**Hand-over note: visit to the heritage trust**

The trust runs small clock museums and old inns. It wants a Black Forest flute clock for them: it strikes the hour, then plays a tune on wooden pipes from a pinned barrel while small carved figures move above. They will take twelve a year. Their own caretakers set the clocks up and look after them.

**What it fits.** Each clock bolts to the trust's hollow stand with four M6 bolts on 480 x 170 mm. Below the clock's floor there is 2.4 m of clear height. The trust supplies dials and hands: the minute hand has a 4.8 mm square hole, the hour hand an 8 mm bore. Their clock keys fit 3.5 mm squares.

**Limits.** At most 850 mm wide, 450 deep and 900 high above the stand, handles included. At most 70 kg in all, and no single lift over 30 kg, because the caretaker works alone.

**Use**
- The rooms have no electricity.
- One winding a day, with no more than 30 N at the hand, must give a tune every hour, day and night.
- The clock itself must go and strike for three days unwound, and keep within five minutes a week.
- At least six tunes of 25 to 35 seconds, chosen by hand without tools.
- The organ must hold its pitch through a tune, and there must be a way to play more softly.
- Humidity runs from 35 to 75 % over the year.
- Worn parts must come out with hand tools and a little heat, without cutting wood.

**Price.** They can pay about 26,000 euros each.

**Our side.** We are a clockmaking and organ joinery shop. Twelve a year pays for no moulds or dies, and only one of us can pin a barrel.

## Design

**A day's music from one winding**

With no electricity, the day's work has to be stored by hand. I compare a spring with a weight. A spring pulls less as it runs down, so the last tune of the day would drag. A weight pulls evenly, and the stand offers 2.4 m of fall.

A tune takes one turn of the barrel in 30 s. I gear the drum to the barrel 96:70, so a tune draws 1.37 drum turns, or about 0.3 m of rope. Twenty-four tunes need 33 turns and 7.4 m. On two falls of rope a 12.5 kg weight would sink 3.7 m, which is too deep. Six falls would need 37.5 kg, which is too heavy to lift alone. Four falls take 25 kg through 1.85 m. The weight is a steel cylinder 150 across and 180 high, and ends 2.14 m below the floor.

Each fall carries 245/4 = 61 N. At the rope's 34.5 mm radius that is 2.1 N m, of which I count on 1.9 after tackle friction. The drum holds 20 turns of 3 mm rope to a layer, so it winds two. On the upper layer the 115 mm crank needs 61 x 37.5/115 = 20 N, or about 22 with friction.

**Wind, and what drives it**

Two feeders are each 160 long and 96 wide. A crank throw of 6 mm on a 102 mm arm swings each through 12/102 = 0.118 rad, which displaces ½ x 160² x 96 x 0.118 = 0.145 l. At 64 strokes a minute the pair gives 0.31 l/s. I estimate that the fullest tune uses 0.20, or 0.29 with a second rank of pipes sounding.

The great wheel turns 2.7 times a minute and the crank 64. Spur gears would need two stages and another arbor. A three-start worm does it in one and turns the axis toward the bellows, but costs a third of the power. At 23° the wheel can still drive it. The barrel takes about 0.2 of the 1.9 N m, so the worm gets 1.7 x 3/70 x 0.66 = 48 N mm, say 44 after the bearings. The feeders' mean need is 420 Pa x 0.29 l / 2π = 19 N mm, or about 22 with the stiffness of leather and valves. A fly geared 9:1 takes up the rest at 576 turns a minute and sets the tempo; bending its vanes adjusts it.

The bellows stand upright, because a lying lid's weight would add to the wind pressure. One middle board carries the feeders in front and the reservoir behind, and the valve holes go straight through it. Two coiled springs of about 7 N press the reservoir lid 240 mm from its hinge: 3.4 N m, against 420 Pa x 0.196 x 0.28²/2 = 3.2 N m from the wind. When the reservoir is full, a relief pallet meets a fixed screw and spills.

**Thirty-two keys and eight tunes in 850 mm**

Exchangeable barrels would give more tunes, but each would need pinning, and one person does that. I put all the tunes on one barrel and shift it sideways. The keys stand 15 mm apart and the tracks 1.5. Pins and key tips are both 1 mm thick, so a tip clears the neighbouring track by 0.5. Eight tracks fit.

The barrel is a spruce tube, 158 outside and 134 inside, with plywood ends. Pins stand 2.5 proud and go 4.5 deep. Pins and short bridges are bought nails and staples; only the longer bridges are bent here. A tip rests 0.4 above the wood, so a pin lifts it 2.1. The levers are 48 and 46 mm, and after 0.6 of lost motion the sticker opens its pallet by 1.4 mm.

To change a tune, the caretaker swings a latch aside and raises the key frame 4°, which lifts the tips 4.5 mm. He then lifts a knife out of its groove in the arbor and moves the barrel. It comes out entirely through a hole in the right side, 165 mm high and 170 wide.

**Pipes under a 900 mm ceiling**

There are 29 flutes, 13 octave pipes that a slider can silence, and three basses. The lowest bass has a speaking length of 750 mm. Straight, it would reach 1157 mm above the stand. Stopped pipes already halve the length, so the basses are also mitred and end at 783.

Thirty-two pipe sizes, one for each note, would cost too much setting-up. Neighbours share a body and differ by where the stopper sits, which leaves 13 body sizes. They are routed in cherry, and leathered stoppers slide for tuning.

**The clock**

A pendulum beating 84 a minute acts like one of 507 mm, and fits the hollow stand. Each train has its own weight, a 60 x 140 steel cylinder of 3.1 kg, on a 44 mm line circle. The striking side uses 3.25 barrel turns a day, or 0.45 m, so 1.8 m lasts four days. Wheels are hobbed brass on steel pinions.

After the strike, a ball on a long wire falls and frees the organ. A cam on the barrel wheel holds the stop lever out for exactly one turn. Three cams turn three times a tune. The cobbler's rises and falls 3 mm, its rocker makes that 5.2, and a wire that bears on the shoulder lever 6 mm from its axis turns it into about 47° of arm.

**Wood that moves**

The movement's plates stand 61 mm apart, and the arbors have 0.4 of end play. Solid beech across that gap could move 61 x 1.5 % = 0.9 mm in a year, so the boards that space the plates are plywood. The worm shaft has 1 mm of end play, and the fly arbor is located at one bracket only. The case is pine, housed and dowelled. The top board's rear dowels lie dry in slots.

A round 165 mm opening would be only 0.4 mm wider than the barrel's rim. Shrinkage of 0.5 % would already take 165 x 0.5 % = 0.8 mm, and in a dry season the pine would hold the barrel in and keep the pallets out of reach. I allow 2.5 % across the grain, as flat-sawn boards may need. The opening is therefore 170 wide: it can lose 170 x 2.5 % = 4.3 mm and still leave 165.7 for the 164.6 mm rim. Along the grain it stays 165 high, level with the runners that carry the rim. The plug has the same shape and grain, and the cover plate is 176 wide.

Levers and brackets are flat shapes, which need no tooling. Glue is hot hide glue, with shellac on metal, so joints open with heat.

**Putting it together**

The fixed pulley and the movement go on the floor first, then the drum, worm shaft, bellows and wind chest. The sides close the case. Barrel, key frame, pipes, lid and figures follow, then the reservoir springs and back. The rope, two gut lines and pendulum come last. The great wheel, worm wheel and hub are drilled and reamed together and stay a matched set. Pallets are reached behind a screwed board once the barrel is out.

**Check against the brief**

- Stand, hands and keys: met. The bolts are on 480 x 170, the seats are 4.8 square and 8 round, and the winding squares are 3.5. The weight hangs under the front left bolt, so we must still ask the trust for the stand's inner shape.
- Size: met at 751 x 407 x 783 mm of 850 x 450 x 900, with crank, hand stud and drawn slider counted.
- Clear height: met, 2.14 of 2.4 m used.
- Mass: 53 to 59 kg by estimate, to be weighed. The driving weight is 25 kg. The clock without its weights comes to between 22 and 28, close enough to the 30 kg lift limit that this too must be weighed. If it is over, the lid goes up by itself.
- Winding: met at about 22 of 30 N, for 24 tunes.
- Three days unwound: met, four for the strike and 4.3 for the going side.
- Timekeeping: to be tested. Each gram of damp in the light beech bob would lose about 90 s a day, so it must be remade in brass and hung higher. One turn of the rating nut, 0.5 mm, is then 43 s a day, which is all that five minutes a week allows.
- Tunes: met, eight for the six asked, without tools. The 30 s tempo is to be tested: the notes fill 320° of the turn and last 26.7 s, so a turn under 28.1 s is too short.
- Steady pitch: to be tested. I expect 400 to 440 Pa through a tune.
- Softer playing: met by the slider, whose 9 mm of travel shuts the 7 mm holes to 13 pipes.
- Humidity: provided for as above, except at the barrel. Its radius can move 79 x 1 % = 0.8 mm, and the tips rest only 0.4 above it, so the key frame needs a height screw, not drawn yet. All to be tested over a year.
- Repair: to be tested. Most wearing parts come out by screws, but the worm shaft needs the bellows board warmed off the shelf, and the drum may need the left side warmed off too.
- Price: not costed. Materials and hours, with the pinner's for twelve barrels a year, must be added up before we offer. One barrel, shared pipe sizes, bought pins and flat metalwork serve it.

Wind is the thin spot. With both ranks sounding, 0.29 of 0.31 l/s is used, so a tune set slower than 30 s may starve. If the pipes prove to use more, the feeders must be wider. If worm friction rises from 0.12 to 0.15, I estimate 36 N mm against a feeder peak of 34 and about 4 more in the joints, so the train would pass the peak only on its momentum. So the worm is polished, and the caretaker keeps it oiled. The weight must also grow to 205 mm high: 28.4 kg gives about 41 N mm and winds at 25 N. A tune with both ranks sounding must still show that the train does not stall at the peak.

design.py (build123d, millimetres) builds the pieces and their assembly, and ends with product, the parts list, where each made piece names the folder of its shop programs. Its other words: bodies: what moves as one, the first standing still; joins: how the copies of a body hold; joints: a tree, each at 0 in the pose drawn; stops: copies that meet at the end of a range; loops: pins that close a linkage; couples: gears, screws, belts and cables; followers: pushed along until they touch; springs: their two ends; cables: drawn only; order: each copy with the way it comes from, and how far; show: about six seconds of the product at work; stands: false if it is held, hung or bolted down; mounted: what a wall, door or bench holds; along: threaded on before the wire is fixed; slings: cloth or cord fast to two bodies; yearly: how many are made in a year; spec: the ratings, loads, sizes and flows of such a product; drives: what moves each axis; tolerances: datums, sizes and fits that matter, by piece. Part 1 of 6:

FILE: design.py
"""Black Forest flute clock with moving figures, without its dial and hands.

Places are measured from the case's lower front left corner: x to the right, y to the back, z up.
"""
import functools
import math
import random
from collections import namedtuple

from build123d import *


Screws = namedtuple("Screws", "d length grip way points machine", defaults=[False])
Gear = namedtuple("Gear", "module teeth width shift backlash helix", defaults=[0, 0.1, 0])
Bent = namedtuple("Bent", "d radius points")
Bush = namedtuple("Bush", "bore d length flange_d flange")
Bellows = namedtuple("Bellows", "length width angle full")
Coil = namedtuple("Coil", "wire d turns free fitted")
Pipe = namedtuple("Pipe", "key note y width length")
LEFT, RIGHT, FRONT, BACK, DOWN, UP = (-1, 0, 0), (1, 0, 0), (0, -1, 0), (0, 1, 0), (0, 0, -1), (0, 0, 1)
ON_FLOOR = (Align.CENTER, Align.CENTER, Align.MIN)
MIDDLE = [(0, 0)]


def polar(radius, angle, centre=(0, 0)):
    return centre[0] + radius * math.cos(math.radians(angle)), centre[1] + radius * math.sin(math.radians(angle))


def heading(a, b):
    return math.degrees(math.atan2(b[1] - a[1], b[0] - a[0]))


def about(origin, *points):
    return [(p[0] - origin[0], p[1] - origin[1]) for p in points]


def pitch_radius(gear):
    return gear.module * gear.teeth / 2 / math.cos(math.radians(gear.helix))


def tip_radius(gear):
    return pitch_radius(gear) + gear.module * (1 + gear.shift)


def centres(a, b):
    return pitch_radius(a) + pitch_radius(b)


# ---- Fits, on the diameter. Bores, teeth and sliding faces are masked when a piece is painted.
PRESS, WOOD_PRESS, SOLDER, GLUE, RUN, FINE_RUN = 0.03, 0.05, 0.05, 0.05, 0.1, 0.05
FINE_PRESS = 0.02  # on 2 mm pins
SHAKE, CLOSE = 0.2, 0.1  # end play, each way; close where it lines the keys up with a tune
LEVER = 2  # sheet of levers, clicks and cams
SLEEVE_D, SLEEVE_L = 4.5, 2.3  # what a lever turns on
LEVER_HOLE = SLEEVE_D + RUN

# ---- Case
HANG = 420  # the floor board stands this high over the pendulum's tip; the hollow stand is left out
WIDTH, DEPTH, HEIGHT, WALL, FLOOR, BACK_T = 580, 360, 500, 27, 22, 9
INNER, REAR = WIDTH - WALL, DEPTH - BACK_T
LEFT_SEAM, RIGHT_SEAM = 438, 453  # the lid lifts off here
TOP_Z, TOP_DEPTH = 481, 204
RAIL_Z, RAIL_DEPTH, HOUSING = (229, 257), 24, 5
RAIL_KERF_X, RAIL_SEAT_END, RAIL_HOLES = (236.5, 240.5), 368, [(4, 329, 252), (2.5, 327, 239), (2.5, 285, 243), (2.5, 295, 253)]
SHELF_Z, DRUM_BAY = (245, 257), (150, 160)
FLOOR_GROOVES, GROOVE_Z, GROOVE_LENGTH = [(229, 246), (265, 279), (311, 324), (344, 361)], 14, 48
SIDE_GROOVE = (40, 55.5, 42, 8, 6)  # y, z, length, width, depth
DOWEL_D, DOWEL_L = 8, 30
FLOOR_DOWELS = [(y, FLOOR / 2) for y in (70, 180, 290)]
TOP_DOWELS = [(y, (TOP_Z + HEIGHT) / 2) for y in (25, 95, 180)]
LID_DOWELS = (215, 320)
EDGE_NAILS = [*((13, z) for z in (60, 245)), *((WIDTH - 13, z) for z in (60, 188, 235, 245, 255, 463))]
STAND_BOLTS, STAND_HOLE = [(x, y) for x in (50, WIDTH - 50) for y in (60, 230)], 6.5  # four M6 bolts hold the floor on its stand
SPRING_RAIL_X = (428, 508)
UPRIGHT_XY, UPRIGHT = (155, 18), 10
ANCHOR_BAR, BELAY_PIN, GUARD_ROD = (6, 70, 172), (5, 118, 161), (5, 91, 118)  # diameter, left end, height
GUARD_KNOB_X = 164
BAR_X, BAR_T, BAR_W = 195, 8, 22

# ---- Organ train: 25 kg in four falls gives 1.9 N m at the drum, and sinks 1.85 m in 24 tunes of 30 s.
# At a friction of 0.12 the worm gets 44 N mm (36 at 0.15): the feeders take 22 (34 at most), the joints 4, and the fly the rest.
BARREL_AT = (104, 356)
WHEEL_X = 40
BARREL_WHEEL, GREAT_WHEEL, CAM_WHEEL = (Gear(1.75, teeth, 8, 0, 0.15) for teeth in (96, 70, 32))
DRUM_AT = polar(centres(BARREL_WHEEL, GREAT_WHEEL), 264, BARREL_AT)
CAM_AT = polar(centres(BARREL_WHEEL, CAM_WHEEL), 113, BARREL_AT)
WORM_WHEEL, WORM_WHEEL_X = Gear(1.5, 70, 3, 0, 0.3, 23), 54
WORM_STARTS, WORM_L, WORM_OD, WORM_ROOT, WORM_GAP = 3, 26, 14.5, 7.8, 1.5  # 32 turns a tune, 64 a minute
WORM_PITCH_D = WORM_STARTS * WORM_WHEEL.module / math.sin(math.radians(WORM_WHEEL.helix))
WORM_LEAD = math.pi * WORM_PITCH_D * math.tan(math.radians(WORM_WHEEL.helix))
WORM_X, WORM_Z = WORM_WHEEL_X + WORM_WHEEL.width / 2, DRUM_AT[1] - pitch_radius(WORM_WHEEL) - WORM_PITCH_D / 2
SHAFT_D, SHAFT_Y, SHAFT_POINT_D = 5, (24, 178), 1.6
BRACKET_Y, BRACKET_T, BRACKET_SCREW_Z = (45, 126), 8, (-8, -22)
THRUST_Y, FLY_BRACKET_Y, BRACKET_FOOT = SHAFT_Y[0] - FINE_RUN - BRACKET_T, (162, 322), -28
COLLAR_D, COLLAR_L, ARBOR_COLLAR_D, ARBOR_COLLAR_L = 12, 8, 7, 4
THROW, WEB_T, WEB_W, WEB_Y, CRANK_PIN_D = 6, 4, 11, (138, 146, 154), 4
FLY_WHEEL, FLY_PINION = Gear(0.5, 108, 3, -0.3, 0.14), Gear(0.5, 12, 8, 0.3, 0.02)  # 576 turns a minute
FLY_AT = (WORM_X + centres(FLY_WHEEL, FLY_PINION), WORM_Z)
FLY_RADIUS, FLY_ARBOR_D, FLY_ARBOR_END, VANE_Y, VANE_T = 57, 3, 335, (180, 309), 0.3
FLY_PIPE_D, FLY_PIPE_WALL, FLY_SPRING = 5, 0.9, Coil(0.5, 5, 6, 14, 8)  # the vanes take 2.2 N mm and slip at 4.5
FLY_PIPE_Y = (FLY_BRACKET_Y[0] + BRACKET_T + 1.5 + FLY_PINION.width, FLY_BRACKET_Y[1] - SHAKE - ARBOR_COLLAR_L - FLY_SPRING.fitted)
STOP_ARM_Y, STOP_ARM_L, STOP_ARM_W = 34, 24, 6
STOP_X, STOP_AT, STOP_THROW, STOP_TOE_Y, STOP_LEG_Y = 31, (38, 225), 5.1, (33.5, 38.5), (39.3, 47)
WARN_X, WARN_AT, WARN_SWING, WARN_TOE_R, WARN_TOE_ANGLES = 34, (35, 176.5), 50, 13, (287, 332)
FORK_REACH, FORK_GAP, FORK_TINE, FORK_LAP = (24, 43), 5.2, 3, 10
LIFTING_PIN_AT, SHORT_PIN = polar(8, 80), (2, 6)
TRIGGER_D, TRIGGER_L, STOP_BOSS_D, STOP_BOSS_L, STOP_FLANGE = 3, 32, 7, 8, (12, 1)
STOP_CAM_R, STOP_NOTCH, STOP_RAMP, STOP_RAMP_FOOT = 30, 7, 55, 0.8  # the ramp's angle is taken from the radius
DRUM_D, DRUM_X, DRUM_FLANGE = 66, (62.5, 132), (88, 4)  # holds 7.4 m of rope in two layers, with 5 mm of rim over them
DRUM_ARBOR_D, DRUM_ARBOR_X, SQUARE, SQUARE_L, DRUM_PIN_X, CRANK_PIN_X = 12, -25, 8, 20, 100, -15
HUB_SEAT, HUB_PINS = 20, [(15, 0), (-15, 0)]  # the pins' holes are drilled and reamed once both wheels are pressed on the hub
WALL_BUSH, ARBOR_BUSH = Bush(12 + RUN, 16, WALL, 22, 2), Bush(8 + RUN, 12, 8, 16, 2)
HUB_X = WALL + WALL_BUSH.flange + SHAKE
CRANK_X, CRANK_ARM, CRANK_ANGLE, CRANK_SECTION, HANDLE = -62, 115, 207, (13, 5), (8, 62)
RATCHET_R, RATCHET_TEETH, RATCHET_T, TOOTH_DEPTH, RATCHET_SCREW_R = 38, 24, 5, 2.5, 22
CLICK_PIVOT, CLICK_ANCHOR, CLICK_POST = (18, 0.5), (-16, 5), (-9, 6.3)  # from the ratchet's top; the post takes the spring's moment
CLICK_SPRING = Bent(0.6, 1.2, [(*CLICK_ANCHOR, -2.5), (*CLICK_ANCHOR, 1.2), (-6, CLICK_ANCHOR[1], 1.2), (9, 3.35, 1.2)])
ROPE_D, FALLS, SHEAVE_PITCH_D, SHEAVE_T, AXLE_D, BOLT_D = 3, 4, 36, 8, 6, 4
ROPE_TURNS = 4
DEAD_END, TACKLE_YAW = (79, UPRIGHT_XY[1]), 75
ROPE_HOLE = polar((FALLS - 1) * SHEAVE_PITCH_D, TACKLE_YAW, DEAD_END)
ROPE_SLOT_X, ROPE_SLOT_W = (72, 128), 14  # the rope runs free from the weight to the drum, 2 degrees askew at most
TACKLE_XY = polar((FALLS - 1) * SHEAVE_PITCH_D / 2, TACKLE_YAW, DEAD_END)
UPPER_SHEAVE_Z, LOWER_SHEAVE_Z, STEM_DROP, CLEAT = -24, -66, 34, (56, 15, 38)
STRAP_GAP = SHEAVE_T + 1
STEM_D, STEM_PITCH, STEM_FREE, STEM_THREAD = 8, 1.25, 12, 14
MUSIC_WEIGHT, CLOCK_WEIGHT = (150, 180), (60, 140)  # diameter, height
ROLLER_D, ROLLER_X = 32, (102, 142)
ROLLER_AT = (ROPE_HOLE[1] - (ROLLER_D + ROPE_D) / 2 - 1, 90)  # it only steadies a swaying rope

# ---- Barrel and tunes
BARREL_D, BARREL_BORE, BARREL_X, BARREL_END = 158, 134, (62, 545), 15
BARREL_ARBOR_D, BARREL_ARBOR_X = 8, (35, 612)
GUARD_RIM_D, GUARD_RIM_T, KNOB_SCREW_Z = 164.6, 4, -2
RUNNER_X, RUNNER_W, RUNNER_H = (76, INNER - 1), 12, 21
DRIVE_PIN_D, DRIVE_PIN_L, DRIVE_PIN_R = 6, 40, 45
TRACK, GROOVE_W, GROOVE_D = 1.5, 0.9, 6
PIN_D, PIN_L, PIN_HEIGHT, PIN_DRILL = 1, 7, 2.5, 0.85
BRIDGE_SPANS = (3, 8, 14, 24)  # degrees of the barrel
BEAT, FIRST_BEAT = 5, 12  # degrees; the keys rest over the blank before the first beat
MAJOR = (0, 2, 4, 5, 7, 9, 11, 12)
TUNES = [  # keynote (MIDI), and a degree of the scale for each beat; each is played twice
    (74, "533-422-1234555-533-422-13551---"), (67, "1155665-4433221-5544332-5544332-"),
    (81, "12345-5-66665---66665---44443-3-"), (79, "3345543211233-2-3345543211232-1-"),
    (77, "12311231345-345-565431565431151-"), (70, "5-35-32121--2234-23345-35-34321-"),
    (83, "5-4-3---23421---3453234234532342"), (75, "1234555564865---64865---54444331")]
SHIFT = TRACK * (len(TUNES) - 1)
OPENING_D, OPENING_PLAY = 165, 5  # it is wider than high, for the pine shrinks across its grain
COVER, COVER_NECKS, COVER_REACH = (176, 180), (52, 60), 92  # the oval's axes; the widths of its lower and upper neck
RUNNER_Z = SHELF_Z[1] + RUNNER_H - RUNNER_W / 2
RUNNER_GAUGE = 2 * math.sqrt(((OPENING_D + RUNNER_W) / 2) ** 2 - (BARREL_AT[1] - RUNNER_Z) ** 2)
PLUG_X = BARREL_X[1] + SHIFT + ARBOR_BUSH.flange
PLAQUE, PLAQUE_T = [(56, 230), (152, 230), (140, 270), (68, 270)], 7
KNIFE_T, KNIFE_AT, KNIFE_L, KNIFE_W, KNIFE_LIFT = 0.8, (34, 356), 142, 12, 20
KNIFE_X = WIDTH + LEVER + CLOSE
GUARD_Y, GUARD_Z, COVER_KNOB_AT = 88, (342, 386), (85, 413)

# ---- Keys and wind chest
KEYS, KEY_PITCH, FIRST_KEY = 32, 15, 76
KEY_X = [FIRST_KEY + KEY_PITCH * k for k in range(KEYS)]
KEY_W, KEY_H, KEY_Y, KEY_AT, KEY_ROD_D, KEY_LIFT = 8, 7, (95, 203), (152, 443.5), 3, 3
TIP_T, TIP_DEPTH, TIP_Y, TIP_CLEAR = 1, 4, (98, 110.5), 0.4
KEY_BAR_X, KEY_BAR_Y, KEY_BAR_Z, COMB_W, REST_W, FELT = (64, 549), (98, 178), (451, 465), 14, 10, 1
CHEEK_T, CHEEK_SCREW_AT = 3, [(124, 458), (160, 458)]
FRAME_AT, FRAME_LIFT, STUD_D, TENON_D, FRAME_PIVOT_L = (169, 445.5), 4, 6, 4, 56
SLIDING_PIVOT_L, PIVOT_BRACKET_W, PIVOT_BRACKET_Z = 36, 14, (404, 424)
STAPLE_X, STAPLE_SPAN, STAPLE_L = [x + KEY_PITCH / 2 for x in KEY_X[3:-1:4]], 8, 8  # staples in the comb carry the key rod
LIFT_KNOB_AT = (106, RIGHT_SEAM + STUD_D / 2)
LATCH_AT, LATCH_W, LATCH_LIFT = (36, 476), 8, 25
LATCH_KNEE = (LIFT_KNOB_AT[0] - 16, LIFT_KNOB_AT[1] + (STUD_D + LATCH_W) / 2)
NAIL_D = 1.6
LATCH_NAIL = polar(40, heading(LATCH_AT, LATCH_KNEE) + LATCH_LIFT + math.degrees(math.asin((LATCH_W + NAIL_D) / 80)), LATCH_AT)
NOSE_COMB_Y = (113, 123)
STICKER_Y, STICKER_D, LOST_MOTION = 198, 2, 0.6  # a key at rest stands clear, so that its pallet shuts
GUIDE_Z, GUIDE_W, GUIDE_POSTS = (418, 426), 12, [KEY_X[k] + KEY_PITCH / 2 for k in (0, 15, 30)]
CHEST_X, CHEST_Y, CHEST_FLOOR = (58, INNER), (186, 345), 6
BOX_ROOM, SILL_Z, BUNG_X, BUNG_Z, BUNG_T = ((68, 548), (200, 333)), 272, (CHEST_X[0], INNER - 1), (258, 318), 6
CHANNEL_Z, TABLE_Z, TOE_Z, CHEST_TOP = 305, 335, 339, 353
CHANNEL_W, CHANNEL_DEPTH, CHANNEL_Y, PORT_W, PORT_Y = 7, 22, (206, 337), 7, (207, 247)
PALLET_W, PALLET_T, PALLET_Y, PALLET_HINGE_Y, LEATHER = 11, 6, (194, 254), 255, 1
SPRING_Y, SPRING_SEAT, GUIDE_PIN_Y = 215, 3, 203
SPRING_Z = (SHELF_Z[1] + CHEST_FLOOR, CHANNEL_Z - LEATHER - PALLET_T)
SPRING_H = SPRING_Z[1] - SPRING_Z[0]
PALLET_SPRING = Bent(0.8, 2, [(0, 0, -SPRING_SEAT), (0, 0, 3), (0, 55, SPRING_H / 2 - 3), (0, 55, SPRING_H / 2 + 3),
                              (0, 0, SPRING_H - 3), (0, 0, SPRING_H + SPRING_SEAT)])
FRONT_ROW, OCTAVE_ROW, REAR_ROW, WIND_HOLE = 222, 256, 326, 7
SLIDER_W, SLIDER_T, SLIDER_X, SLIDER_TRAVEL, TONGUE_W = 24, 6, (100, 623), 9, 10

# ---- Pipes: stopped flutes from D4 to F#6, a second rank an octave over the lowest thirteen, and three mitred basses.
# Neighbours share a size and differ by their stoppers.
PIPE_WALL, MOUTH, CHAMBER, WINDWAY, STOPPER_L, STOPPER_HANDLE = 4, 26, (8, 20), 0.3, 10, (5, 42)
PACKING, PACKING_SQUEEZE, PACKING_SEAM = 0.5, 0.1, 0.1  # leather round each stopper
PIPE_HEAD = 42
FOOT_L, FOOT_TENON, FOOT_D, FOOT_BORE = 18, 6, 8, 4.5
PIPE_Z = CHEST_TOP + FOOT_L
PIPE_SIZES = [(28, 316, 1), (28, 300, 2), (28, 270, 2), (24, 246, 2), (24, 222, 2), (20, 204, 2), (20, 186, 2),
              (20, 168, 4), (17, 142, 4), (17, 120, 4), (17, 102, 4)]  # width, length, how many
FLUTE_PLACES = [*((k, FRONT_ROW) for k in range(3, 28, 2)), *((k, REAR_ROW) for k in range(0, 27, 2)), (28, 290), (29, REAR_ROW)]
FLUTE_SIZES = [(width, length) for width, length, count in PIPE_SIZES for _ in range(count)]
FLUTES = [Pipe(key, 62 + n, y, *size) for n, ((key, y), size) in enumerate(zip(FLUTE_PLACES, FLUTE_SIZES))]
OCTAVES = [high._replace(key=low.key, y=OCTAVE_ROW) for low, high in zip(FLUTES, FLUTES[12:]) if low.y == FRONT_ROW]
BASS_A, BASS_D, BASS_G = Pipe(30, 45, 234, 38, 393), Pipe(31, 50, 290, 38, 393), Pipe(1, 55, 268, 28, 356)
BASS_RUNS = {BASS_A: (-315, -40, 104), BASS_D: (-220,), BASS_G: (112,)}  # centre line after each mitre: along x, z, x
BASSES = list(BASS_RUNS)
PIPES = FLUTES + OCTAVES + BASSES
PIPE_WIDTHS = (17, 20, 24, 28, 38)
QUARTER_WAVE_A4, JET_SPEED, ISING = 195, 26500, 2.4  # mm; mm a second at 420 Pa; a pipe speaks well from 2 to 3
RACK_Y, RACK_Z, RACK_T, RACK_POST_D = 200.5, 428, 6, 12
RACK_POSTS = [(x, y) for x in (135, 465) for y in (280, 302)]

# The feeders swing from 13.3 to 20.2 degrees and the reservoir spills at 7.5; their leathers are cut for the full angles.
FEEDER, RESERVOIR = Bellows(160, 96, 16, 22), Bellows(280, 196, 7, 8.5)
FEEDER_XY, FEEDER_Z, BASE_T, LID_T, HEEL = (275, 250), (85, 189), 12, 9, 14
MIDDLE_X, MIDDLE_T = (230, INNER), 15
MIDDLE_Y = FEEDER_XY[1] + BASE_T
RESERVOIR_AT = (250, MIDDLE_Y + MIDDLE_T + BASE_T, sum(FEEDER_Z) / 2)
VALVE_D, VALVE_X, FLAP = 20, 380, (40, 30)
RIB_T, RIB_MARGIN, RIB_TIP = 1.5, 4, 3  # bare leather round each rib is its hinge
TRUNK_X, TRUNK_Z, TRUNK = 490, 189, 36
TRUNK_Y = MIDDLE_Y - TRUNK / 2
SWIVEL_Y, SWIVEL_D, WRIST_PIN, WRIST_COLLAR_L = WEB_Y[1] + WEB_T / 2, 4, (2, 12), 3
ARM_REACH, ARM_T, ARM_DROP, ARM_SCREW_X = FEEDER_XY[1] - SWIVEL_Y, 12, 3, (14, 40)
ARM_RISE = WORM_Z - RESERVOIR_AT[2] + ARM_DROP
ROD_T = 3
ROD_Y = [y + WEB_T + 0.5 for y in WEB_Y[:2]]
ROD_L = math.dist((WORM_X, WORM_Z), (FEEDER_XY[0], FEEDER_Z[1] - ARM_DROP + ARM_RISE - THROW))
RELIEF_X, RELIEF_HINGE, PRESSURE_X, PRESSURE_Z = 150, 165, 240, (-55, 55)
RELIEF_L, RELIEF_TAIL, RELIEF_W, RELIEF_T, GASKET_SQUEEZE = 30, 38, 28, 8, 0.2
RELIEF_SPRING = Bent(0.6, 1.2, [(-60, -7, 0), (-60, 13, 0), (-18, 13, 0), (-18, RELIEF_T - SPRING_SEAT, 0)])
PRESSURE_SEAT = Vector(PRESSURE_X, LID_T - 4).rotate(Axis.Z, RESERVOIR.angle)
PRESSURE_SPAN = REAR + 4 - RESERVOIR_AT[1] - PRESSURE_SEAT.Y
PRESSURE_WIRE, PRESSURE_REACH, PRESSURE_TANG, PRESSURE_STUB, PRESSURE_WIND_UP = 2.2, 140, 9, 5, 96  # wound up by so many degrees, each spring gives 7 N
PRESSURE_COIL_D, PRESSURE_COIL_Y, PRESSURE_TURNS, PRESSURE_PITCH = 18, 8, 5.5, 3
PRESSURE_COIL_L = PRESSURE_TURNS * PRESSURE_PITCH
PRESSURE_SPLAY = PRESSURE_COIL_L / 2 + PRESSURE_STUB * PRESSURE_PITCH / (math.pi * PRESSURE_COIL_D)
PRESSURE_LEGS = [Bent(PRESSURE_WIRE, 2 * PRESSURE_WIRE, [(0, tip, 0), (0, knee, 0), (PRESSURE_STUB - PRESSURE_REACH, y, side * PRESSURE_SPLAY), (-PRESSURE_REACH, y, side * PRESSURE_COIL_L / 2)])
                 for side, tip, knee, y in zip((1, -1), (0.15, PRESSURE_SPAN), (PRESSURE_TANG, PRESSURE_SPAN - PRESSURE_TANG), (PRESSURE_COIL_Y - PRESSURE_COIL_D / 2, PRESSURE_COIL_Y + PRESSURE_COIL_D / 2))]
SPRING_NAIL_REACH = 35  # a nail through the rail carries each spring's rear leg, or the coil would swing down
SPRING_NAIL_DROP = PRESSURE_SPLAY * SPRING_NAIL_REACH / (PRESSURE_REACH - PRESSURE_STUB) + (PRESSURE_WIRE + NAIL_D) / 2 + FINE_RUN

# ---- Clock movement; places are (x, z)
CLOCK_X, CLOCK_W, CLOCK_DEPTH, CLOCK_BOARD, CLOCK_TOP = 308, 182, 100, 15, 225
CLOCK_Z = (FLOOR + CLOCK_BOARD, CLOCK_TOP - CLOCK_BOARD)
PLATE_W, PLATE_T, PLATE_Y = 102, 10, (4, 75)
POST_W, POST_T, POST_Y, POST_OFFSET = 19, 16, (4, 69), 79.5
CLOCK_BACK = PLATE_Y[1] + PLATE_T
PIVOT_BUSH, TRAIN_BUSH, WINDING_BUSH = Bush(2, 5, 6, 7, 1), Bush(3 + RUN, 5, 6, 7, 1), Bush(5 + RUN, 8, 8, 10, 1)
ARBOR_Y = (PLATE_Y[0] + PLATE_T + PIVOT_BUSH.flange + SHAKE, PLATE_Y[1] - PIVOT_BUSH.flange - SHAKE)
ARBOR_D, PIVOT_D, PIVOT_L, LONG_ARBOR_END, MINUTE_ARBOR_END = 3, PIVOT_BUSH.bore - FINE_RUN, 6, 97, -17
WINDING_D, WINDING_Y, KEY_SQUARE, KEY_SQUARE_L = 5, (-20, 83), 3.5, 12
MAIN_WHEEL, MAIN_PINION = Gear(0.8, 80, 3), Gear(0.8, 20, 8, 0, 0.05)
TRAIN_WHEEL, LOCKING_WHEEL, WARNING_WHEEL = (Gear(0.6, teeth, 1.5, -0.4, 0.14) for teeth in (108, 81, 63))
PINION = Gear(0.6, 9, 8, 0.4, 0)
MINUTE_WHEEL, CANNON_WHEEL = Gear(0.7, 60, 1.5), Gear(0.7, 30, 1.5)
MINUTE_PINION, HOUR_WHEEL = Gear(0.9, 10, 4.5, 0.4, 0.04), Gear(0.9, 60, 1.5, -0.4)
HANDS_AT, ANCHOR_AT = (CLOCK_X, 113), (CLOCK_X, 203)
SECOND_AT = polar(centres(MINUTE_WHEEL, CANNON_WHEEL), 0, HANDS_AT)  # one turn in two hours
GOING_AT = polar(centres(MAIN_WHEEL, MAIN_PINION), 279, SECOND_AT)
THIRD_AT = polar(centres(TRAIN_WHEEL, PINION), 92, SECOND_AT)
ESCAPE_AT = polar(centres(TRAIN_WHEEL, PINION), 127, THIRD_AT)
STRIKE_AT = (2 * CLOCK_X - GOING_AT[0], GOING_AT[1])
PIN_WHEEL_AT = polar(centres(MAIN_WHEEL, MAIN_PINION), 89, STRIKE_AT)
LOCKING_AT = polar(centres(TRAIN_WHEEL, PINION), 96, PIN_WHEEL_AT)
WARNING_AT = polar(centres(LOCKING_WHEEL, PINION), 70, LOCKING_AT)
STRIKE_FLY_AT = polar(centres(WARNING_WHEEL, PINION), 100, WARNING_AT)
MAIN_Y, MAIN_PINION_Y, WHEEL_Y, PINION_Y = 58, 60, (69.5, 47.5, 35.5), (ARBOR_Y[1], 51, 39)  # rear faces
COLLET_SEAT = 5
COLLET_L = ARBOR_Y[1] - WHEEL_Y[0]
STRIKE_FLY_R, STRIKE_PIPE_L, STRIKE_FLY_SPRING = 13.5, 12, Coil(0.3, 4.2, 8, 16, 10)  # the vanes take 0.1 N mm and slip at 0.6
STRIKE_VANE_L, STRIKE_VANE_INNER = 33, 4  # each vane reaches back over the spring and its collar
ESCAPE_R, ESCAPE_TEETH, ESCAPE_DEPTH, PALLET_SPAN, PALLET_DIP, SWING = 20, 35, 3, 8.5, 0.55, 4  # 84 beats a minute, with 0.7 mm of drop
LINE_D, LINE_PITCH_D, LINE_Y, LINE_END_Z, LINE_TIE_Y, LINE_TURNS = 1.5, 44, 34, -60, 47.5, 15  # 0.41 m a day
LINE_X = [x + LINE_PITCH_D / 2 for x, _ in (GOING_AT, STRIKE_AT)]
CLOCK_RATCHET_R, CLOCK_RATCHET_TEETH, CLOCK_RATCHET_T, CLOCK_RATCHET_SCREW_R = 19, 12, 3, 8.5
CLOCK_RATCHET_Y = MAIN_Y - MAIN_WHEEL.width - SHAKE
WHEEL_PIN = (2, 8)
HAMMER_PINS = [polar(26, 15 + 30 * k) for k in range(12)]
MINUTE_PINS = [polar(17, a) for a in (-23, 157)]  # they let the music off half a minute after the strike
CANNON_PINS, WARNING_PINS = [(0, -6.5)], [(0, 15.5)]
MOTION_Y, HOUR_Y, CANNON_END = -5.5, -9.5, -34
CANNON_D, HAND_SQUARE, HAND_SQUARE_L, HAND_COLLAR_L = 6, 4.8, 5, 2  # the minute hand's seat
HOUR_END = CANNON_END + HAND_SQUARE_L + HAND_COLLAR_L + SHAKE
COUNT_PINION, COUNT_WHEEL, COUNT_R, COUNT_NOTCH = Gear(0.8, 12, 4.5, 0.3, 0.04), Gear(0.8, 78, 1.5, -0.3), 27.5, 5  # 78 strokes in twelve hours
COUNT_AT = polar(centres(COUNT_PINION, COUNT_WHEEL), 18, PIN_WHEEL_AT)
LOCK_R, LOCK_FLOOR, LOCK_FACE, REAR_LEVER_Y = 10, 6, 1.9, 90  # the count disc's rim holds the detent 0.9 mm clear of the face
WIRE_D, WIRE_PLAY, BALL_D, RELEASE_BALL_D, BOSS_D, BOSS_L = 2, 0.2, 13, 19, 9, 5
WIRE_COLLAR_Y = (POST_Y[1] - SHAKE, REAR_LEVER_Y - LEVER)
LIFT_AT, DETENT_AT, HAMMER_AT, RELEASE_AT = (225, 143), (233, 202), (229, 116), (390, 144)
LIFTING_TIP, DETENT_KNEE = (258, 176.5), (247, 185)  # the tip stands clear until the warning arm lies in the way of its pin
LIFTING_WIRE = Bent(3, 3.5, [(0, REAR_LEVER_Y + BOSS_L, 0), (0, 0, 0), (78.5, 0, -29)])
TRIP_WIRE = Bent(WIRE_D, 2.5, [(0, REAR_LEVER_Y + BOSS_L, 0), (0, 0.5, 0), (0, 0.5, -41)])
RELEASE_ROOT = (-16, 2)  # from here the wire is soldered along the face of its plate
RELEASE_WIRE = Bent(3, 3.5, [(0, -5.5, 0), (-104, -5.5, 7.5), (-201, -5.5, 18.5), (-313, 6, 29)])
REST_NAIL_AT, BANKING_NAIL_AT, REST_NAIL = (233, 155.05), (234, 137.2), (2.2, 30)  # under the release wire and the lifting wire
BELL_AT, BELL_R, BELL_CROWN, BELL_T, BELL_RIM_Y = (158, 151), 31, 18, 1.5, 111
BELL_TOP_Y = BELL_RIM_Y - BELL_CROWN - BELL_T
HAMMER_HEAD_AT = (BELL_AT[0] + BELL_R + BALL_D / 2 + 0.5, BELL_AT[1])
HAMMER_WIRE = Bent(WIRE_D, 2.5, [(0, PLATE_Y[0] + 1, 0), (0, 109, 0), (HAMMER_HEAD_AT[0] - HAMMER_AT[0], 109, HAMMER_HEAD_AT[1] - HAMMER_AT[1])])
BELL_STAND_Y, BELL_THREAD = 132, 14
BELL_STAND = Bent(4, 8, [(0, BELL_STAND_Y, 4), (0, BELL_STAND_Y, BELL_AT[1]), (0, BELL_TOP_Y - 5, BELL_AT[1])])
CRUTCH_Y, CRUTCH_L, COCK_T, LEADER_L, LEADER_EYE = 96, 60, 3, 155, (3.4, 12)
LEADER_Y = CLOCK_DEPTH + COCK_T + 0.15
PENDULUM_Y, BOB_D, BOB_T, BOB_Z, RATING_THREAD = LEADER_Y + LEVER / 2, 60, 18, -371, 45  # swings like a plain pendulum of 507 mm
HOOK_Z = ANCHOR_AT[1] - LEADER_L + 3.2
PENDULUM_ROD = Bent(3, 3.5, [(0, -7, -7), (0, 0, 0), (0, 8, -8), (0, 8, -17), (0, 0, -25), (0, 0, -HANG - HOOK_Z)])

# ---- Niche and figures
NICHE_X, NICHE_W, NICHE_DEPTH, NICHE_WALL, NICHE_FLOOR, SPLAY = 305.5, 464, 88, 8, 12, 23
STAGE = HEIGHT + NICHE_FLOOR
EAVES, ARCH, ROOF_T = 654, 13, 4
ROOF_R = (NICHE_W / 2) ** 2 / (2 * ARCH) + ARCH / 2
STILE_W, STILE_T, BRAID_W, BRAID_T, BRAID_PITCH = 13, 4, 10, 1, 6
NICHE_FRONT = STILE_T + BRAID_T
WING_START = (NICHE_W / 2 - 10, NICHE_FRONT)  # a wing's inner front corner, from the niche's middle
WING_L = (NICHE_DEPTH - NICHE_FRONT - NICHE_WALL * math.sin(math.radians(SPLAY))) / math.cos(math.radians(SPLAY))
NICHE_BACK_W = 392
CAMSHAFT_X, HANGER_X, HANGER_D = (WHEEL_X - 2, 387), (110, 374), 9
BRACE_Z, BRACE_REACH = (465.5, 470), (8.5, 12)
CAM_D, CAM_T, CAM_THROW, CAM_X, GUIDE_DISC_D, GUIDE_DISC_T = 30, 10, 1.5, (213, 274, 349), 40, 3
ROCKER_AT, ROCKER_T, ROCKER_TOP, ROCKER_Y = (110, TOP_Z + 1.5), 6, 490, 18
ROCKER_PIN = (3, 24)
COBBLER_XY, DRINKER_XY, BIRD_XY = (215, 24), (278, 33), (357, 72)  # where the three wires rise
WIRES_XY = [COBBLER_XY, DRINKER_XY, BIRD_XY]
TUBE_D, TUBE_WALL = 4, 0.8
STOOL_D, STOOL_T, STOOL_TOP, STOOL_LEG_D, STOOL_SPLAY = 32, 6, 547, 4.5, 7
CASK_D, CASK_END_D, CASK_Y, CASK_AT = 50, 46, (8, 62), (268, 544)
CRADLE_W, CRADLE_RAIL, CRADLE_BEAM_T = 50, (9, 17), 7
CASK_TOP = CASK_AT[1] + CASK_D / 2
HIPS_H, KNEE, SHOULDER, ARM_OFFSET, NECK = 19, (8, -24), (6, 26), 18, 37
DRINKER_LEGS_YAW, JUG_NECK, JUG_SEAT = 80, 4, 0.6
TORSO_ROWS = [(0, 11.5, 10, 3), (6, 12, 11, 2.5), (14, 11.5, 10.5, 3), (22, 12, 10.5, 3.5), (29, 12, 10, 3.5), (34, 9, 7.5, 2.5), (NECK, 5, 5, 2)]
HIP_ROWS = [(0, 12, 11, 3), (5, 14, 13.5, 3.5), (12, 13.5, 13, 3.5), (HIPS_H, 11.5, 10, 3)]  # z, half width, half depth, y
HEAD_ROWS = [(0, 4, 4, 0), (3, 5.2, 6, -1), (7, 7, 8, -1), (12, 7.8, 8.5, -0.5), (17, 7, 7.8, 0), (21, 3, 3.5, 0)]
SHIN_ROWS = [(0, 3.6, 3.8, 0), (5, 3.6, 3.8, 0), (13, 4.8, 5.2, 0.6), (21, 5.4, 5.8, 0.8), (29, 4.8, 5, 0)]
SHOE_ROWS = [(0, 4.6, 9.5, -4.5), (2, 4.8, 9.5, -4.5), (4, 4.3, 7, -2.5), (6, 3.6, 3.9, 0)]
WORK_ARM = [(4, 1, 3), (0, 0, 4.6), (-10, -2.5, 4.6), (-20, -4.5, 4.2), (-29.5, -4.5, 3.6), (-35.5, -2.5, 2.6), (-39.5, -1, 3.4), (-43, 0, 2)]  # y, z, radius
WORK_ARM_DROOP = 34  # it is carved along the grain
DRINK_ARM = [(4, 1, 3), (0, 0, 4.6), (-9, -5, 4.6), (-18, -8, 4.2), (-24, -3, 3.8), (-23, 5, 3.2), (-20, 10, 2.6), (-18, 13, 3.4), (-16, 16, 2.6)]
BIRD_BODY = [(13, 7, 1.2), (8, 3, 2.4), (2, 0, 5), (-3, 1.5, 4.6), (-6, 5, 3.2), (-9, 7, 2.8), (-13, 7.5, 0.8)]
BIRD_Z, CAP_Z, CAP_TILT, CAP_D = 647, 13, 42, 19
TREE_XY, TREE_D, TREE_H, TREE_DEPTH, TRUNK_H, TREE_TRUNK_D = (453, 44), 80, 108, 24, 10, 6
CRAG_XY, CRAG_CELL = (311, 62), 3
CRAG_SKYLINE = [(0, 58), (3, 92), (9, 120), (18, 131), (27, 127), (30, 121), (33, 118), (36, 118), (39, 120), (42, 124), (54, 132), (63, 127), (72, 112), (78, 94), (87, 88), (93, 66), (96, 30)]
CRAG_RIDGES = [  # from, to, half width, height
    ((3, 62), (17, 112), 8, 24), ((15, 96), (19, 119), 13, 26), ((24, 84), (52, 122), 8, 27), ((52, 124), (66, 112), 7, 22),
    ((68, 108), (64, 80), 7, 24), ((58, 82), (54, 66), 9, 29), ((76, 88), (78, 56), 5, 23), ((85, 84), (85, 54), 5, 20),
    ((84, 58), (70, 16), 11, 27), ((14, 60), (13, 36), 13, 22), ((28, 78), (32, 52), 6, 30), ((32, 52), (14, 20), 5, 31),
    ((46, 46), (34, 32), 11, 30), ((20, 24), (16, 0), 9, 26), ((38, 16), (33, 0), 9, 31), ((62, 38), (50, 14), 6, 30),
    ((50, 4), (70, 4), 9, 32), ((42, 66), (54, 50), 5, 31)]

# ---- Screws: where the heads lie, and the way the points go
POST_SCREW_XY = [(CLOCK_X + side * (POST_OFFSET + 4), y + POST_T / 2) for y in POST_Y for side in (-1, 1)]
PLATE_SCREW_XY = [(CLOCK_X + dx, y + PLATE_T / 2) for y in PLATE_Y for dx in (-18, 22)]
CLOCK_LOWER_SCREWS = Screws(3, 35, CLOCK_BOARD, UP, [(x, y, FLOOR) for x, y in POST_SCREW_XY + PLATE_SCREW_XY])
CLOCK_UPPER_SCREWS = Screws(3, 35, CLOCK_BOARD, DOWN, [(x, y, CLOCK_TOP) for x, y in POST_SCREW_XY + PLATE_SCREW_XY])
SEAT_SCREWS = Screws(3, 35, FLOOR, UP, [(CLOCK_X + side * 80, 56, 0) for side in (-1, 1)])
CHEST_SCREWS = Screws(3, 35, SHELF_Z[1] - SHELF_Z[0], UP, [(x, CHEST_Y[1] - 6, SHELF_Z[0]) for x in (100, 300, 500)])
BUNG_Y = CHEST_Y[0] - LEATHER + GASKET_SQUEEZE - BUNG_T
BUNG_SCREWS = Screws(3, 16, CHEST_Y[0] - BUNG_Y, BACK, [(KEY_X[k] + KEY_PITCH / 2, BUNG_Y, z) for k in (1, 10, 20, 29) for z in (265, 311.5)])
BACK_SCREWS = Screws(3, 35, BACK_T, FRONT, [(x, DEPTH, z) for x in (70, 210, 370, 530) for z in (FLOOR / 2, sum(SHELF_Z) / 2)])
SPRING_RAIL_SCREWS = Screws(3, 35, BACK_T, FRONT, [(x, DEPTH, z) for x in (SPRING_RAIL_X[0] + 20, SPRING_RAIL_X[1] - 20) for z in (FLOOR / 2, sum(SHELF_Z) / 2)])
TOE_SCREWS = Screws(3, 25, CHEST_TOP - TOE_Z, DOWN, [(KEY_X[k] + KEY_PITCH / 2, y, CHEST_TOP) for k in (1, 10, 19, 28) for y in (234, 310)])
NICHE_WALL_SCREWS = Screws(3, 35, NICHE_FLOOR, UP, [(NICHE_X + dx, NICHE_DEPTH + BACK_T / 2, HEIGHT) for dx in (-150, 0, 150)])
NICHE_SCREWS = Screws(3, 25, NICHE_FLOOR, DOWN, [(NICHE_X + dx, 60, STAGE) for dx in (-170, 190)])
MIDDLE_SCREWS = Screws(4, 50, FLOOR, UP, [(x, MIDDLE_Y + MIDDLE_T / 2, 0) for x in (265, 390, 515)])
CLEAT_SPOTS = [(u, side * (STRAP_GAP + CLEAT[1]) / 2) for side in (-1, 1) for u in (-14, 14)]
CLEAT_SCREWS = Screws(4, 50, FLOOR, DOWN, [(*polar(v, TACKLE_YAW + 90, polar(u, TACKLE_YAW, TACKLE_XY)), FLOOR) for u, v in CLEAT_SPOTS])
IRON_XY = [UPRIGHT_XY, (BAR_X + BAR_T / 2, DRUM_AT[0])]
IRON_FOOT_SCREWS = Screws(4, 35, FLOOR, UP, [(x, y, 0) for x, y in IRON_XY], True)
UPRIGHT_SCREW = Screws(4, 35, RAIL_Z[1] - RAIL_Z[0], DOWN, [(*IRON_XY[0], RAIL_Z[1])], True)
BAR_SCREW = Screws(4, 20, SHELF_Z[1] - SHELF_Z[0], DOWN, [(*IRON_XY[1], SHELF_Z[1])], True)
BRACKET_SCREWS = Screws(4, 35, WALL, RIGHT, [(0, y + BRACKET_T / 2, WORM_Z + dz) for y in (*BRACKET_Y, *FLY_BRACKET_Y, THRUST_Y) for dz in BRACKET_SCREW_Z], True)
COVER_SCREWS = Screws(3, 16, LEVER, LEFT, [(WIDTH + LEVER, BARREL_AT[0] + dy, 443) for dy in (-24, 24)])
PIVOT_BRACKET_SCREWS = Screws(4, 35, WALL, RIGHT, [(0, FRAME_AT[0], z) for z in PIVOT_BRACKET_Z], True)
PLUG_SCREWS = Screws(3, 16, LEVER, LEFT, [(WIDTH + LEVER, *polar(62, a, BARREL_AT)) for a in (45, 225, 315)])
PLAQUE_SCREWS = Screws(3, 16, PLAQUE_T, LEFT, [(WIDTH + PLAQUE_T, BARREL_AT[0] + dy, 240) for dy in (-24, 24)])
COCK_SCREWS = Screws(3, 16, COCK_T, FRONT, [(CLOCK_X + dx, CLOCK_DEPTH + COCK_T, CLOCK_TOP - CLOCK_BOARD / 2) for dx in (-9, 9)])
LEFT_CHEEK_SCREWS = Screws(3, 25, CHEEK_T, RIGHT, [(KEY_BAR_X[0] - CHEEK_T, *p) for p in CHEEK_SCREW_AT])
RIGHT_CHEEK_SCREWS = Screws(3, 25, CHEEK_T, LEFT, [(KEY_BAR_X[1] + CHEEK_T, *p) for p in CHEEK_SCREW_AT])
RATCHET_SCREWS = Screws(3, 25, RATCHET_T, UP, [(*polar(RATCHET_SCREW_R, a), 0) for a in (0, 120, 240)])  # in the ratchet's frame
CLOCK_RATCHET_SCREWS = Screws(3, 25, CLOCK_RATCHET_T, UP, [(*polar(CLOCK_RATCHET_SCREW_R, a), 0) for a in (0, 180)])
RELIEF_SCREW = Screws(3, 35, 7.5, FRONT, [(444, DEPTH + 7.5, RESERVOIR_AT[2])])  # stands out: it sets the wind, and with it the tempo
PILOT = 2.1  # for pan head screws in wood


# ======== Outlines

def outline(points, radius=0):
    if sum(a[0] * b[1] - a[1] * b[0] for a, b in zip(points, [*points[1:], points[0]])) < 0:
        points = points[::-1]
    with BuildSketch() as sketch:
        Polygon(*points, align=None)
        if radius:
            fillet(sketch.vertices(), radius)
    return sketch.sketch


def oblong(xs, ys, radius=0):
    return outline([(xs[0], ys[0]), (xs[1], ys[0]), (xs[1], ys[1]), (xs[0], ys[1])], radius)


def disc(d, centre=(0, 0)):
    with BuildSketch() as sketch:
        with Locations(centre):
            Circle(d / 2)
    return sketch.sketch


def bars(points, width):
    """A strip with round ends, through the points."""
    with BuildSketch() as sketch:
        for a, b in zip(points, points[1:]):
            with Locations(((a[0] + b[0]) / 2, (a[1] + b[1]) / 2)):
                SlotCenterToCenter(math.dist(a, b), width, rotation=heading(a, b))
    return sketch.sketch


@functools.cache
def toothed(gear):
    """Involute teeth of 20 degrees, the first on +x."""
    pitch = pitch_radius(gear)
    pressure = math.atan(math.tan(math.radians(20)) / math.cos(math.radians(gear.helix)))
    base, tip, root = pitch * math.cos(pressure), tip_radius(gear), pitch - gear.module * (1.25 - gear.shift)
    thickness = math.pi * pitch / gear.teeth + 2 * gear.shift * gear.module * math.tan(pressure) - gear.backlash
    foot = max(base, root)

    def half(radius):
        angle = math.acos(min(base / radius, 1))
        return math.degrees(thickness / 2 / pitch + math.tan(pressure) - pressure - math.tan(angle) + angle)

    edges, step = [], 360 / gear.teeth
    for k in range(gear.teeth):
        rise, fall = ([polar(r, k * step + side * half(r)) for r in (root, foot, (foot + tip) / 2, tip)] for side in (-1, 1))
        edges += [Edge.make_three_point_arc(*rise[1:]), Edge.make_line(rise[3], fall[3]), Edge.make_three_point_arc(*fall[:0:-1]),
                  Edge.make_line(fall[0], polar(root, (k + 1) * step - half(root)))]
        if foot > root:
            edges += [Edge.make_line(*rise[:2]), Edge.make_line(*fall[1::-1])]
    face = Face(Wire(edges))
    return face if face.normal_at().Z > 0 else -face


def crossings(hub, rim, spoke, count=4):
    """The windows between a wheel's spokes."""
    with BuildSketch() as sketch:
        Circle(rim)
        Circle(hub, mode=Mode.SUBTRACT)
        with PolarLocations(rim / 2 + 1, count):
            Rectangle(rim + 2, spoke, mode=Mode.SUBTRACT)
        fillet(sketch.vertices(), min(hub / 5, 4))
    return sketch.sketch


# ======== Features, for use inside a BuildPart

def block(xs, ys, zs, mode=Mode.ADD):
    with Locations((xs[0], ys[0], zs[0])):
        Box(xs[1] - xs[0], ys[1] - ys[0], zs[1] - zs[0], align=Align.MIN, mode=mode)


def span(middle, width):
    return middle - width / 2, middle + width / 2


def prism(sketches, axis, ends, mode=Mode.ADD):
    """Outlines in (y, z), (x, z) or (x, y), drawn out along the third axis."""
    plane, way = {"x": (Plane.YZ, RIGHT), "y": (Plane.XZ, BACK), "z": (Plane.XY, UP)}[axis]
    faces = [face for sketch in (sketches if isinstance(sketches, list) else [sketches]) for face in sketch.faces()]
    extrude([face.moved(Pos(Vector(way) * ends[0]) * plane.location) for face in faces], ends[1] - ends[0], dir=way, mode=mode)


def pocket(sketches, axis, ends):
    prism(sketches, axis, ends, Mode.SUBTRACT)


def holes(points, way, d, depth):
    with Locations(*[Plane(point, z_dir=way).location for point in points]):
        Cylinder(d / 2, depth, align=ON_FLOOR, mode=Mode.SUBTRACT)


def screw_seats(*sets):
    """Countersunk clearance holes."""
    for s in sets:
        with Locations(*[Plane(point, z_dir=-Vector(s.way)).location for point in s.points]):
            CounterSinkHole((s.d + (0.5 if s.d > 3 else 0.4)) / 2, s.d * (1.12 if s.machine else 1), s.grip, 90)


def screw_holes(*sets):
    """Tapped holes for machine screws, pilot holes for wood screws."""
    for s in sets:
        holes([Vector(p) + Vector(s.way) * s.grip for p in s.points], s.way, s.d if s.machine else 0.7 * s.d, s.length - s.grip + 1.5)


# ======== Families of pieces

def plate(sketch, thickness, *drilled):
    """A flat piece with through holes, each set of them given as (diameter, points)."""
    with BuildPart() as part:
        prism(sketch, "z", (0, thickness))
        for d, points in drilled:
            holes([(*p, 0) for p in points], UP, d, thickness)
    return part.part


def wheel(gear, bore, windows=None, *drilled):
    with BuildPart() as part:
        prism(toothed(gear), "z", (0, gear.width))
        if windows:
            pocket(crossings(*windows), "z", (0, gear.width))
        for d, points in [(bore, MIDDLE), *drilled]:
            holes([(*p, 0) for p in points], UP, d, gear.width)
    return part.part


def turned(profile):
    """Revolved about z through (radius, z); a third number is the radius of an arc that leads to that point."""
    with BuildPart() as part:
        with BuildSketch(Plane.XZ):
            with BuildLine():
                for a, b in zip(profile, [*profile[1:], profile[0]]):
                    RadiusArc(a[:2], b[:2], -b[2]) if len(b) > 2 else Line(a[:2], b)
            make_face()
        revolve(axis=Axis.Z)
    return part.part


def stepped(*steps, bore=0, lead=0.3):
    """Turned from steps of (diameter, length), with a lead-in at the far end."""
    profile, z = [(bore / 2, 0)], 0
    for d, length in steps:
        profile += [(d / 2, z), (d / 2, z + length)]
        z += length
    return turned([*profile[:-1], (d / 2, z - lead), (d / 2 - lead, z), (bore / 2, z)] if lead else [*profile, (bore / 2, z)])


def bush(size):
    """Its flange lies on the inner side, where the arbor's shoulder keeps it from working out."""
    return stepped((size.flange_d, size.flange), (size.d + PRESS, size.length), bore=size.bore)


def rod(d, length, lead=0.3):
    with BuildPart() as part:
        Cylinder(d / 2, length, align=ON_FLOOR)
        if lead:
            chamfer(part.edges().filter_by(GeomType.CIRCLE), lead)
    return part.part


def ball(d, bore, depth):
    """A ball about the origin, with a flat where its hole begins."""
    r, flat = d / 2, bore / 2 + 1.5
    low = -math.sqrt(r * r - flat * flat)
    with BuildPart() as part:
        add(turned([(0, low), (flat, low), (r, 0, r), (0, r, r)]))
        holes([(0, 0, low)], UP, bore, depth)
    return part.part


def bent(wire):
    with BuildPart() as part:
        with BuildLine() as path:
            FilletPolyline(*wire.points, radius=wire.radius)
        with BuildSketch(Plane(wire.points[0], z_dir=Vector(wire.points[1]) - Vector(wire.points[0]))):
            Circle(wire.d / 2)
        sweep(path=path.wire())
    return part.part


def coil(spring):
    return stepped((spring.d, spring.fitted), bore=spring.d - 2 * spring.wire, lead=0)


def trunk_form(rows):
    """A carved body through level ovals (z, half width, half depth, y)."""
    with BuildPart() as part:
        for z, wide, deep, y in rows:
            with BuildSketch(Plane.XY.offset(z)):
                with BuildLine():
                    Spline([(polar(wide, a)[0], y + polar(deep, a)[1]) for a in range(60, 420, 30)], periodic=True)
                make_face()
        loft()
    return part.part


def limb_form(rows):
    """A carved limb through round sections (y, z, radius)."""
    with BuildPart() as part:
        for k, (y, z, radius) in enumerate(rows):
            before, after = rows[max(k - 1, 0)], rows[min(k + 1, len(rows) - 1)]
            with BuildSketch(Plane((0, y, z), x_dir=RIGHT, z_dir=(0, after[0] - before[0], after[1] - before[1]))):
                Circle(radius)
        loft()
    return part.part

def chip_carved(grid):
    """A relief of knife facets through a grid of (x, y, height), on a flat back at z = 0."""
    rim = [*grid[0][:-1], *(row[-1] for row in grid[:-1]), *grid[-1][:0:-1], *(row[0] for row in grid[:0:-1])]
    back = [(x, y, 0) for x, y, _ in rim]
    facets = [back, *([rim[k - 1], rim[k], back[k], back[k - 1]] for k in range(len(rim)))]
    for i, (row, above) in enumerate(zip(grid, grid[1:])):
        for k in range(len(row) - 1):
            a, b, c, d = row[k], row[k + 1], above[k + 1], above[k]
            facets += [[a, b, c], [a, c, d]] if a[2] + c[2] > b[2] + d[2] else [[a, b, d], [b, c, d]]
    return Solid(Shell([Face(Wire.make_polygon(corners)) for corners in facets])).fix()


# ======== Case: boards of joined pine, drawn about the case's corner

def side_joints(x, way, seam):
    """A side's housing for rail and shelf, and its dowel holes; x is its inner face."""
    housing = outline([(0, RAIL_Z[0]), (RAIL_DEPTH + 3, RAIL_Z[0]), (RAIL_DEPTH + 3, SHELF_Z[0]), (DEPTH, SHELF_Z[0]), (DEPTH, SHELF_Z[1]), (0, SHELF_Z[1])])
    pocket(housing, "x", sorted((x, x + way[0] * HOUSING)))
    holes([(x, *p) for p in FLOOR_DOWELS], way, DOWEL_D, DOWEL_L / 2 + 1)
    holes([(x + way[0] * WALL / 2, y, seam) for y in LID_DOWELS], DOWN, DOWEL_D, DOWEL_L / 2 + 1)


def cheek_joints(x, way, seam):
    """The top board's rear dowel lies dry in a slot, so that the board may shrink."""
    *glued, (rear, z) = TOP_DOWELS
    holes([(x, *p) for p in glued], way, DOWEL_D, DOWEL_L / 2 + 1)
    pocket(bars([(y, z) for y in span(rear, 3)], DOWEL_D), "x", sorted((x, x + way[0] * (DOWEL_L / 2 + 1))))
    holes([(x + way[0] * WALL / 2, y, seam) for y in LID_DOWELS], UP, DOWEL_D + 0.2, DOWEL_L / 2 + 1)


def end_dowels(spots):
    holes([(WALL, *p) for p in spots], RIGHT, DOWEL_D, DOWEL_L / 2 + 1)
    holes([(INNER, *p) for p in spots], LEFT, DOWEL_D, DOWEL_L / 2 + 1)


def make_left_side():
    with BuildPart() as part:
        block((0, WALL), (0, DEPTH), (0, LEFT_SEAM))
        side_joints(WALL, LEFT, LEFT_SEAM)
        holes([(0, *DRUM_AT), (0, *BARREL_AT)], RIGHT, WALL_BUSH.d - WOOD_PRESS, WALL)
        holes([(WALL, *STOP_AT), (WALL, *WARN_AT)], LEFT, PILOT, 18)
        screw_seats(BRACKET_SCREWS, PIVOT_BRACKET_SCREWS)
    return part.part


def make_right_side():
    y, z, length, width, depth = SIDE_GROOVE
    with BuildPart() as part:
        block((INNER, WIDTH), (0, DEPTH), (0, RIGHT_SEAM))
        side_joints(INNER, RIGHT, RIGHT_SEAM)
        pocket(bars([(end, BARREL_AT[1]) for end in span(BARREL_AT[0], OPENING_PLAY)], OPENING_D), "x", (INNER, WIDTH))
        holes([(INNER, *FRAME_AT)], RIGHT, STUD_D + GLUE, WALL)
        holes([(INNER, OCTAVE_ROW, TOE_Z + SLIDER_T / 2)], RIGHT, TONGUE_W + 3, WALL)
        pocket(bars([(y, end) for end in span(z, length - width)], width), "x", (WIDTH - depth, WIDTH))
        screw_holes(COVER_SCREWS, PLAQUE_SCREWS)
    return part.part


def make_left_lid_side():
    with BuildPart() as part:
        block((0, WALL), (0, DEPTH), (LEFT_SEAM, HEIGHT))
        fillet(part.edges().filter_by(Axis.X).group_by(Axis.Z)[-1].sort_by(Axis.Y)[-1], 6)
        cheek_joints(WALL, LEFT, LEFT_SEAM)
        pocket(bars([FRAME_AT, (FRAME_AT[0], PIVOT_BRACKET_Z[0])], PIVOT_BRACKET_W + 4), "x", (WALL - 1, WALL))  # clears the key frame's bracket
    return part.part


def make_right_lid_side():
    y, z = LIFT_KNOB_AT
    lifted = polar(math.dist(FRAME_AT, LIFT_KNOB_AT), heading(FRAME_AT, LIFT_KNOB_AT) - FRAME_LIFT, FRAME_AT)[1]
    with BuildPart() as part:
        block((INNER, WIDTH), (0, DEPTH), (RIGHT_SEAM, HEIGHT))
        fillet(part.edges().filter_by(Axis.X).group_by(Axis.Z)[-1].sort_by(Axis.Y)[-1], 6)
        pocket(oblong(span(y, 12), (z - 12, lifted + STUD_D / 2), 3.5), "x", (INNER, WIDTH))
        cheek_joints(INNER, RIGHT, RIGHT_SEAM)
        holes([(WIDTH, *LATCH_AT)], LEFT, PILOT, 18)
    return part.part


def make_floor():
    with BuildPart() as part:
        block((WALL, INNER), (0, REAR), (0, FLOOR))
        pocket([oblong(xs, (-10, GROOVE_LENGTH), 5.5) for xs in FLOOR_GROOVES], "z", (GROOVE_Z, FLOOR))
        pocket(bars([(x, PENDULUM_Y + 8) for x in span(CLOCK_X, 30)], 28), "z", (0, FLOOR))  # the pendulum is hooked on from below
        pocket(bars([(x, ROPE_HOLE[1] + 1) for x in ROPE_SLOT_X], ROPE_SLOT_W), "z", (0, FLOOR))
        holes([(*p, 0) for p in STAND_BOLTS], UP, STAND_HOLE, FLOOR)
        holes([(*DEAD_END, 0)], UP, ROPE_D + 1, FLOOR)
        holes([(x, LINE_Y, 0) for x in LINE_X], UP, 5, FLOOR)
        holes([(BELL_AT[0], BELL_STAND_Y, FLOOR)], DOWN, BELL_STAND.d - WOOD_PRESS, FLOOR - BELL_STAND.points[0][2])
        end_dowels(FLOOR_DOWELS)
        screw_seats(SEAT_SCREWS, MIDDLE_SCREWS, CLEAT_SCREWS, IRON_FOOT_SCREWS)
        screw_holes(BACK_SCREWS)
    return part.part
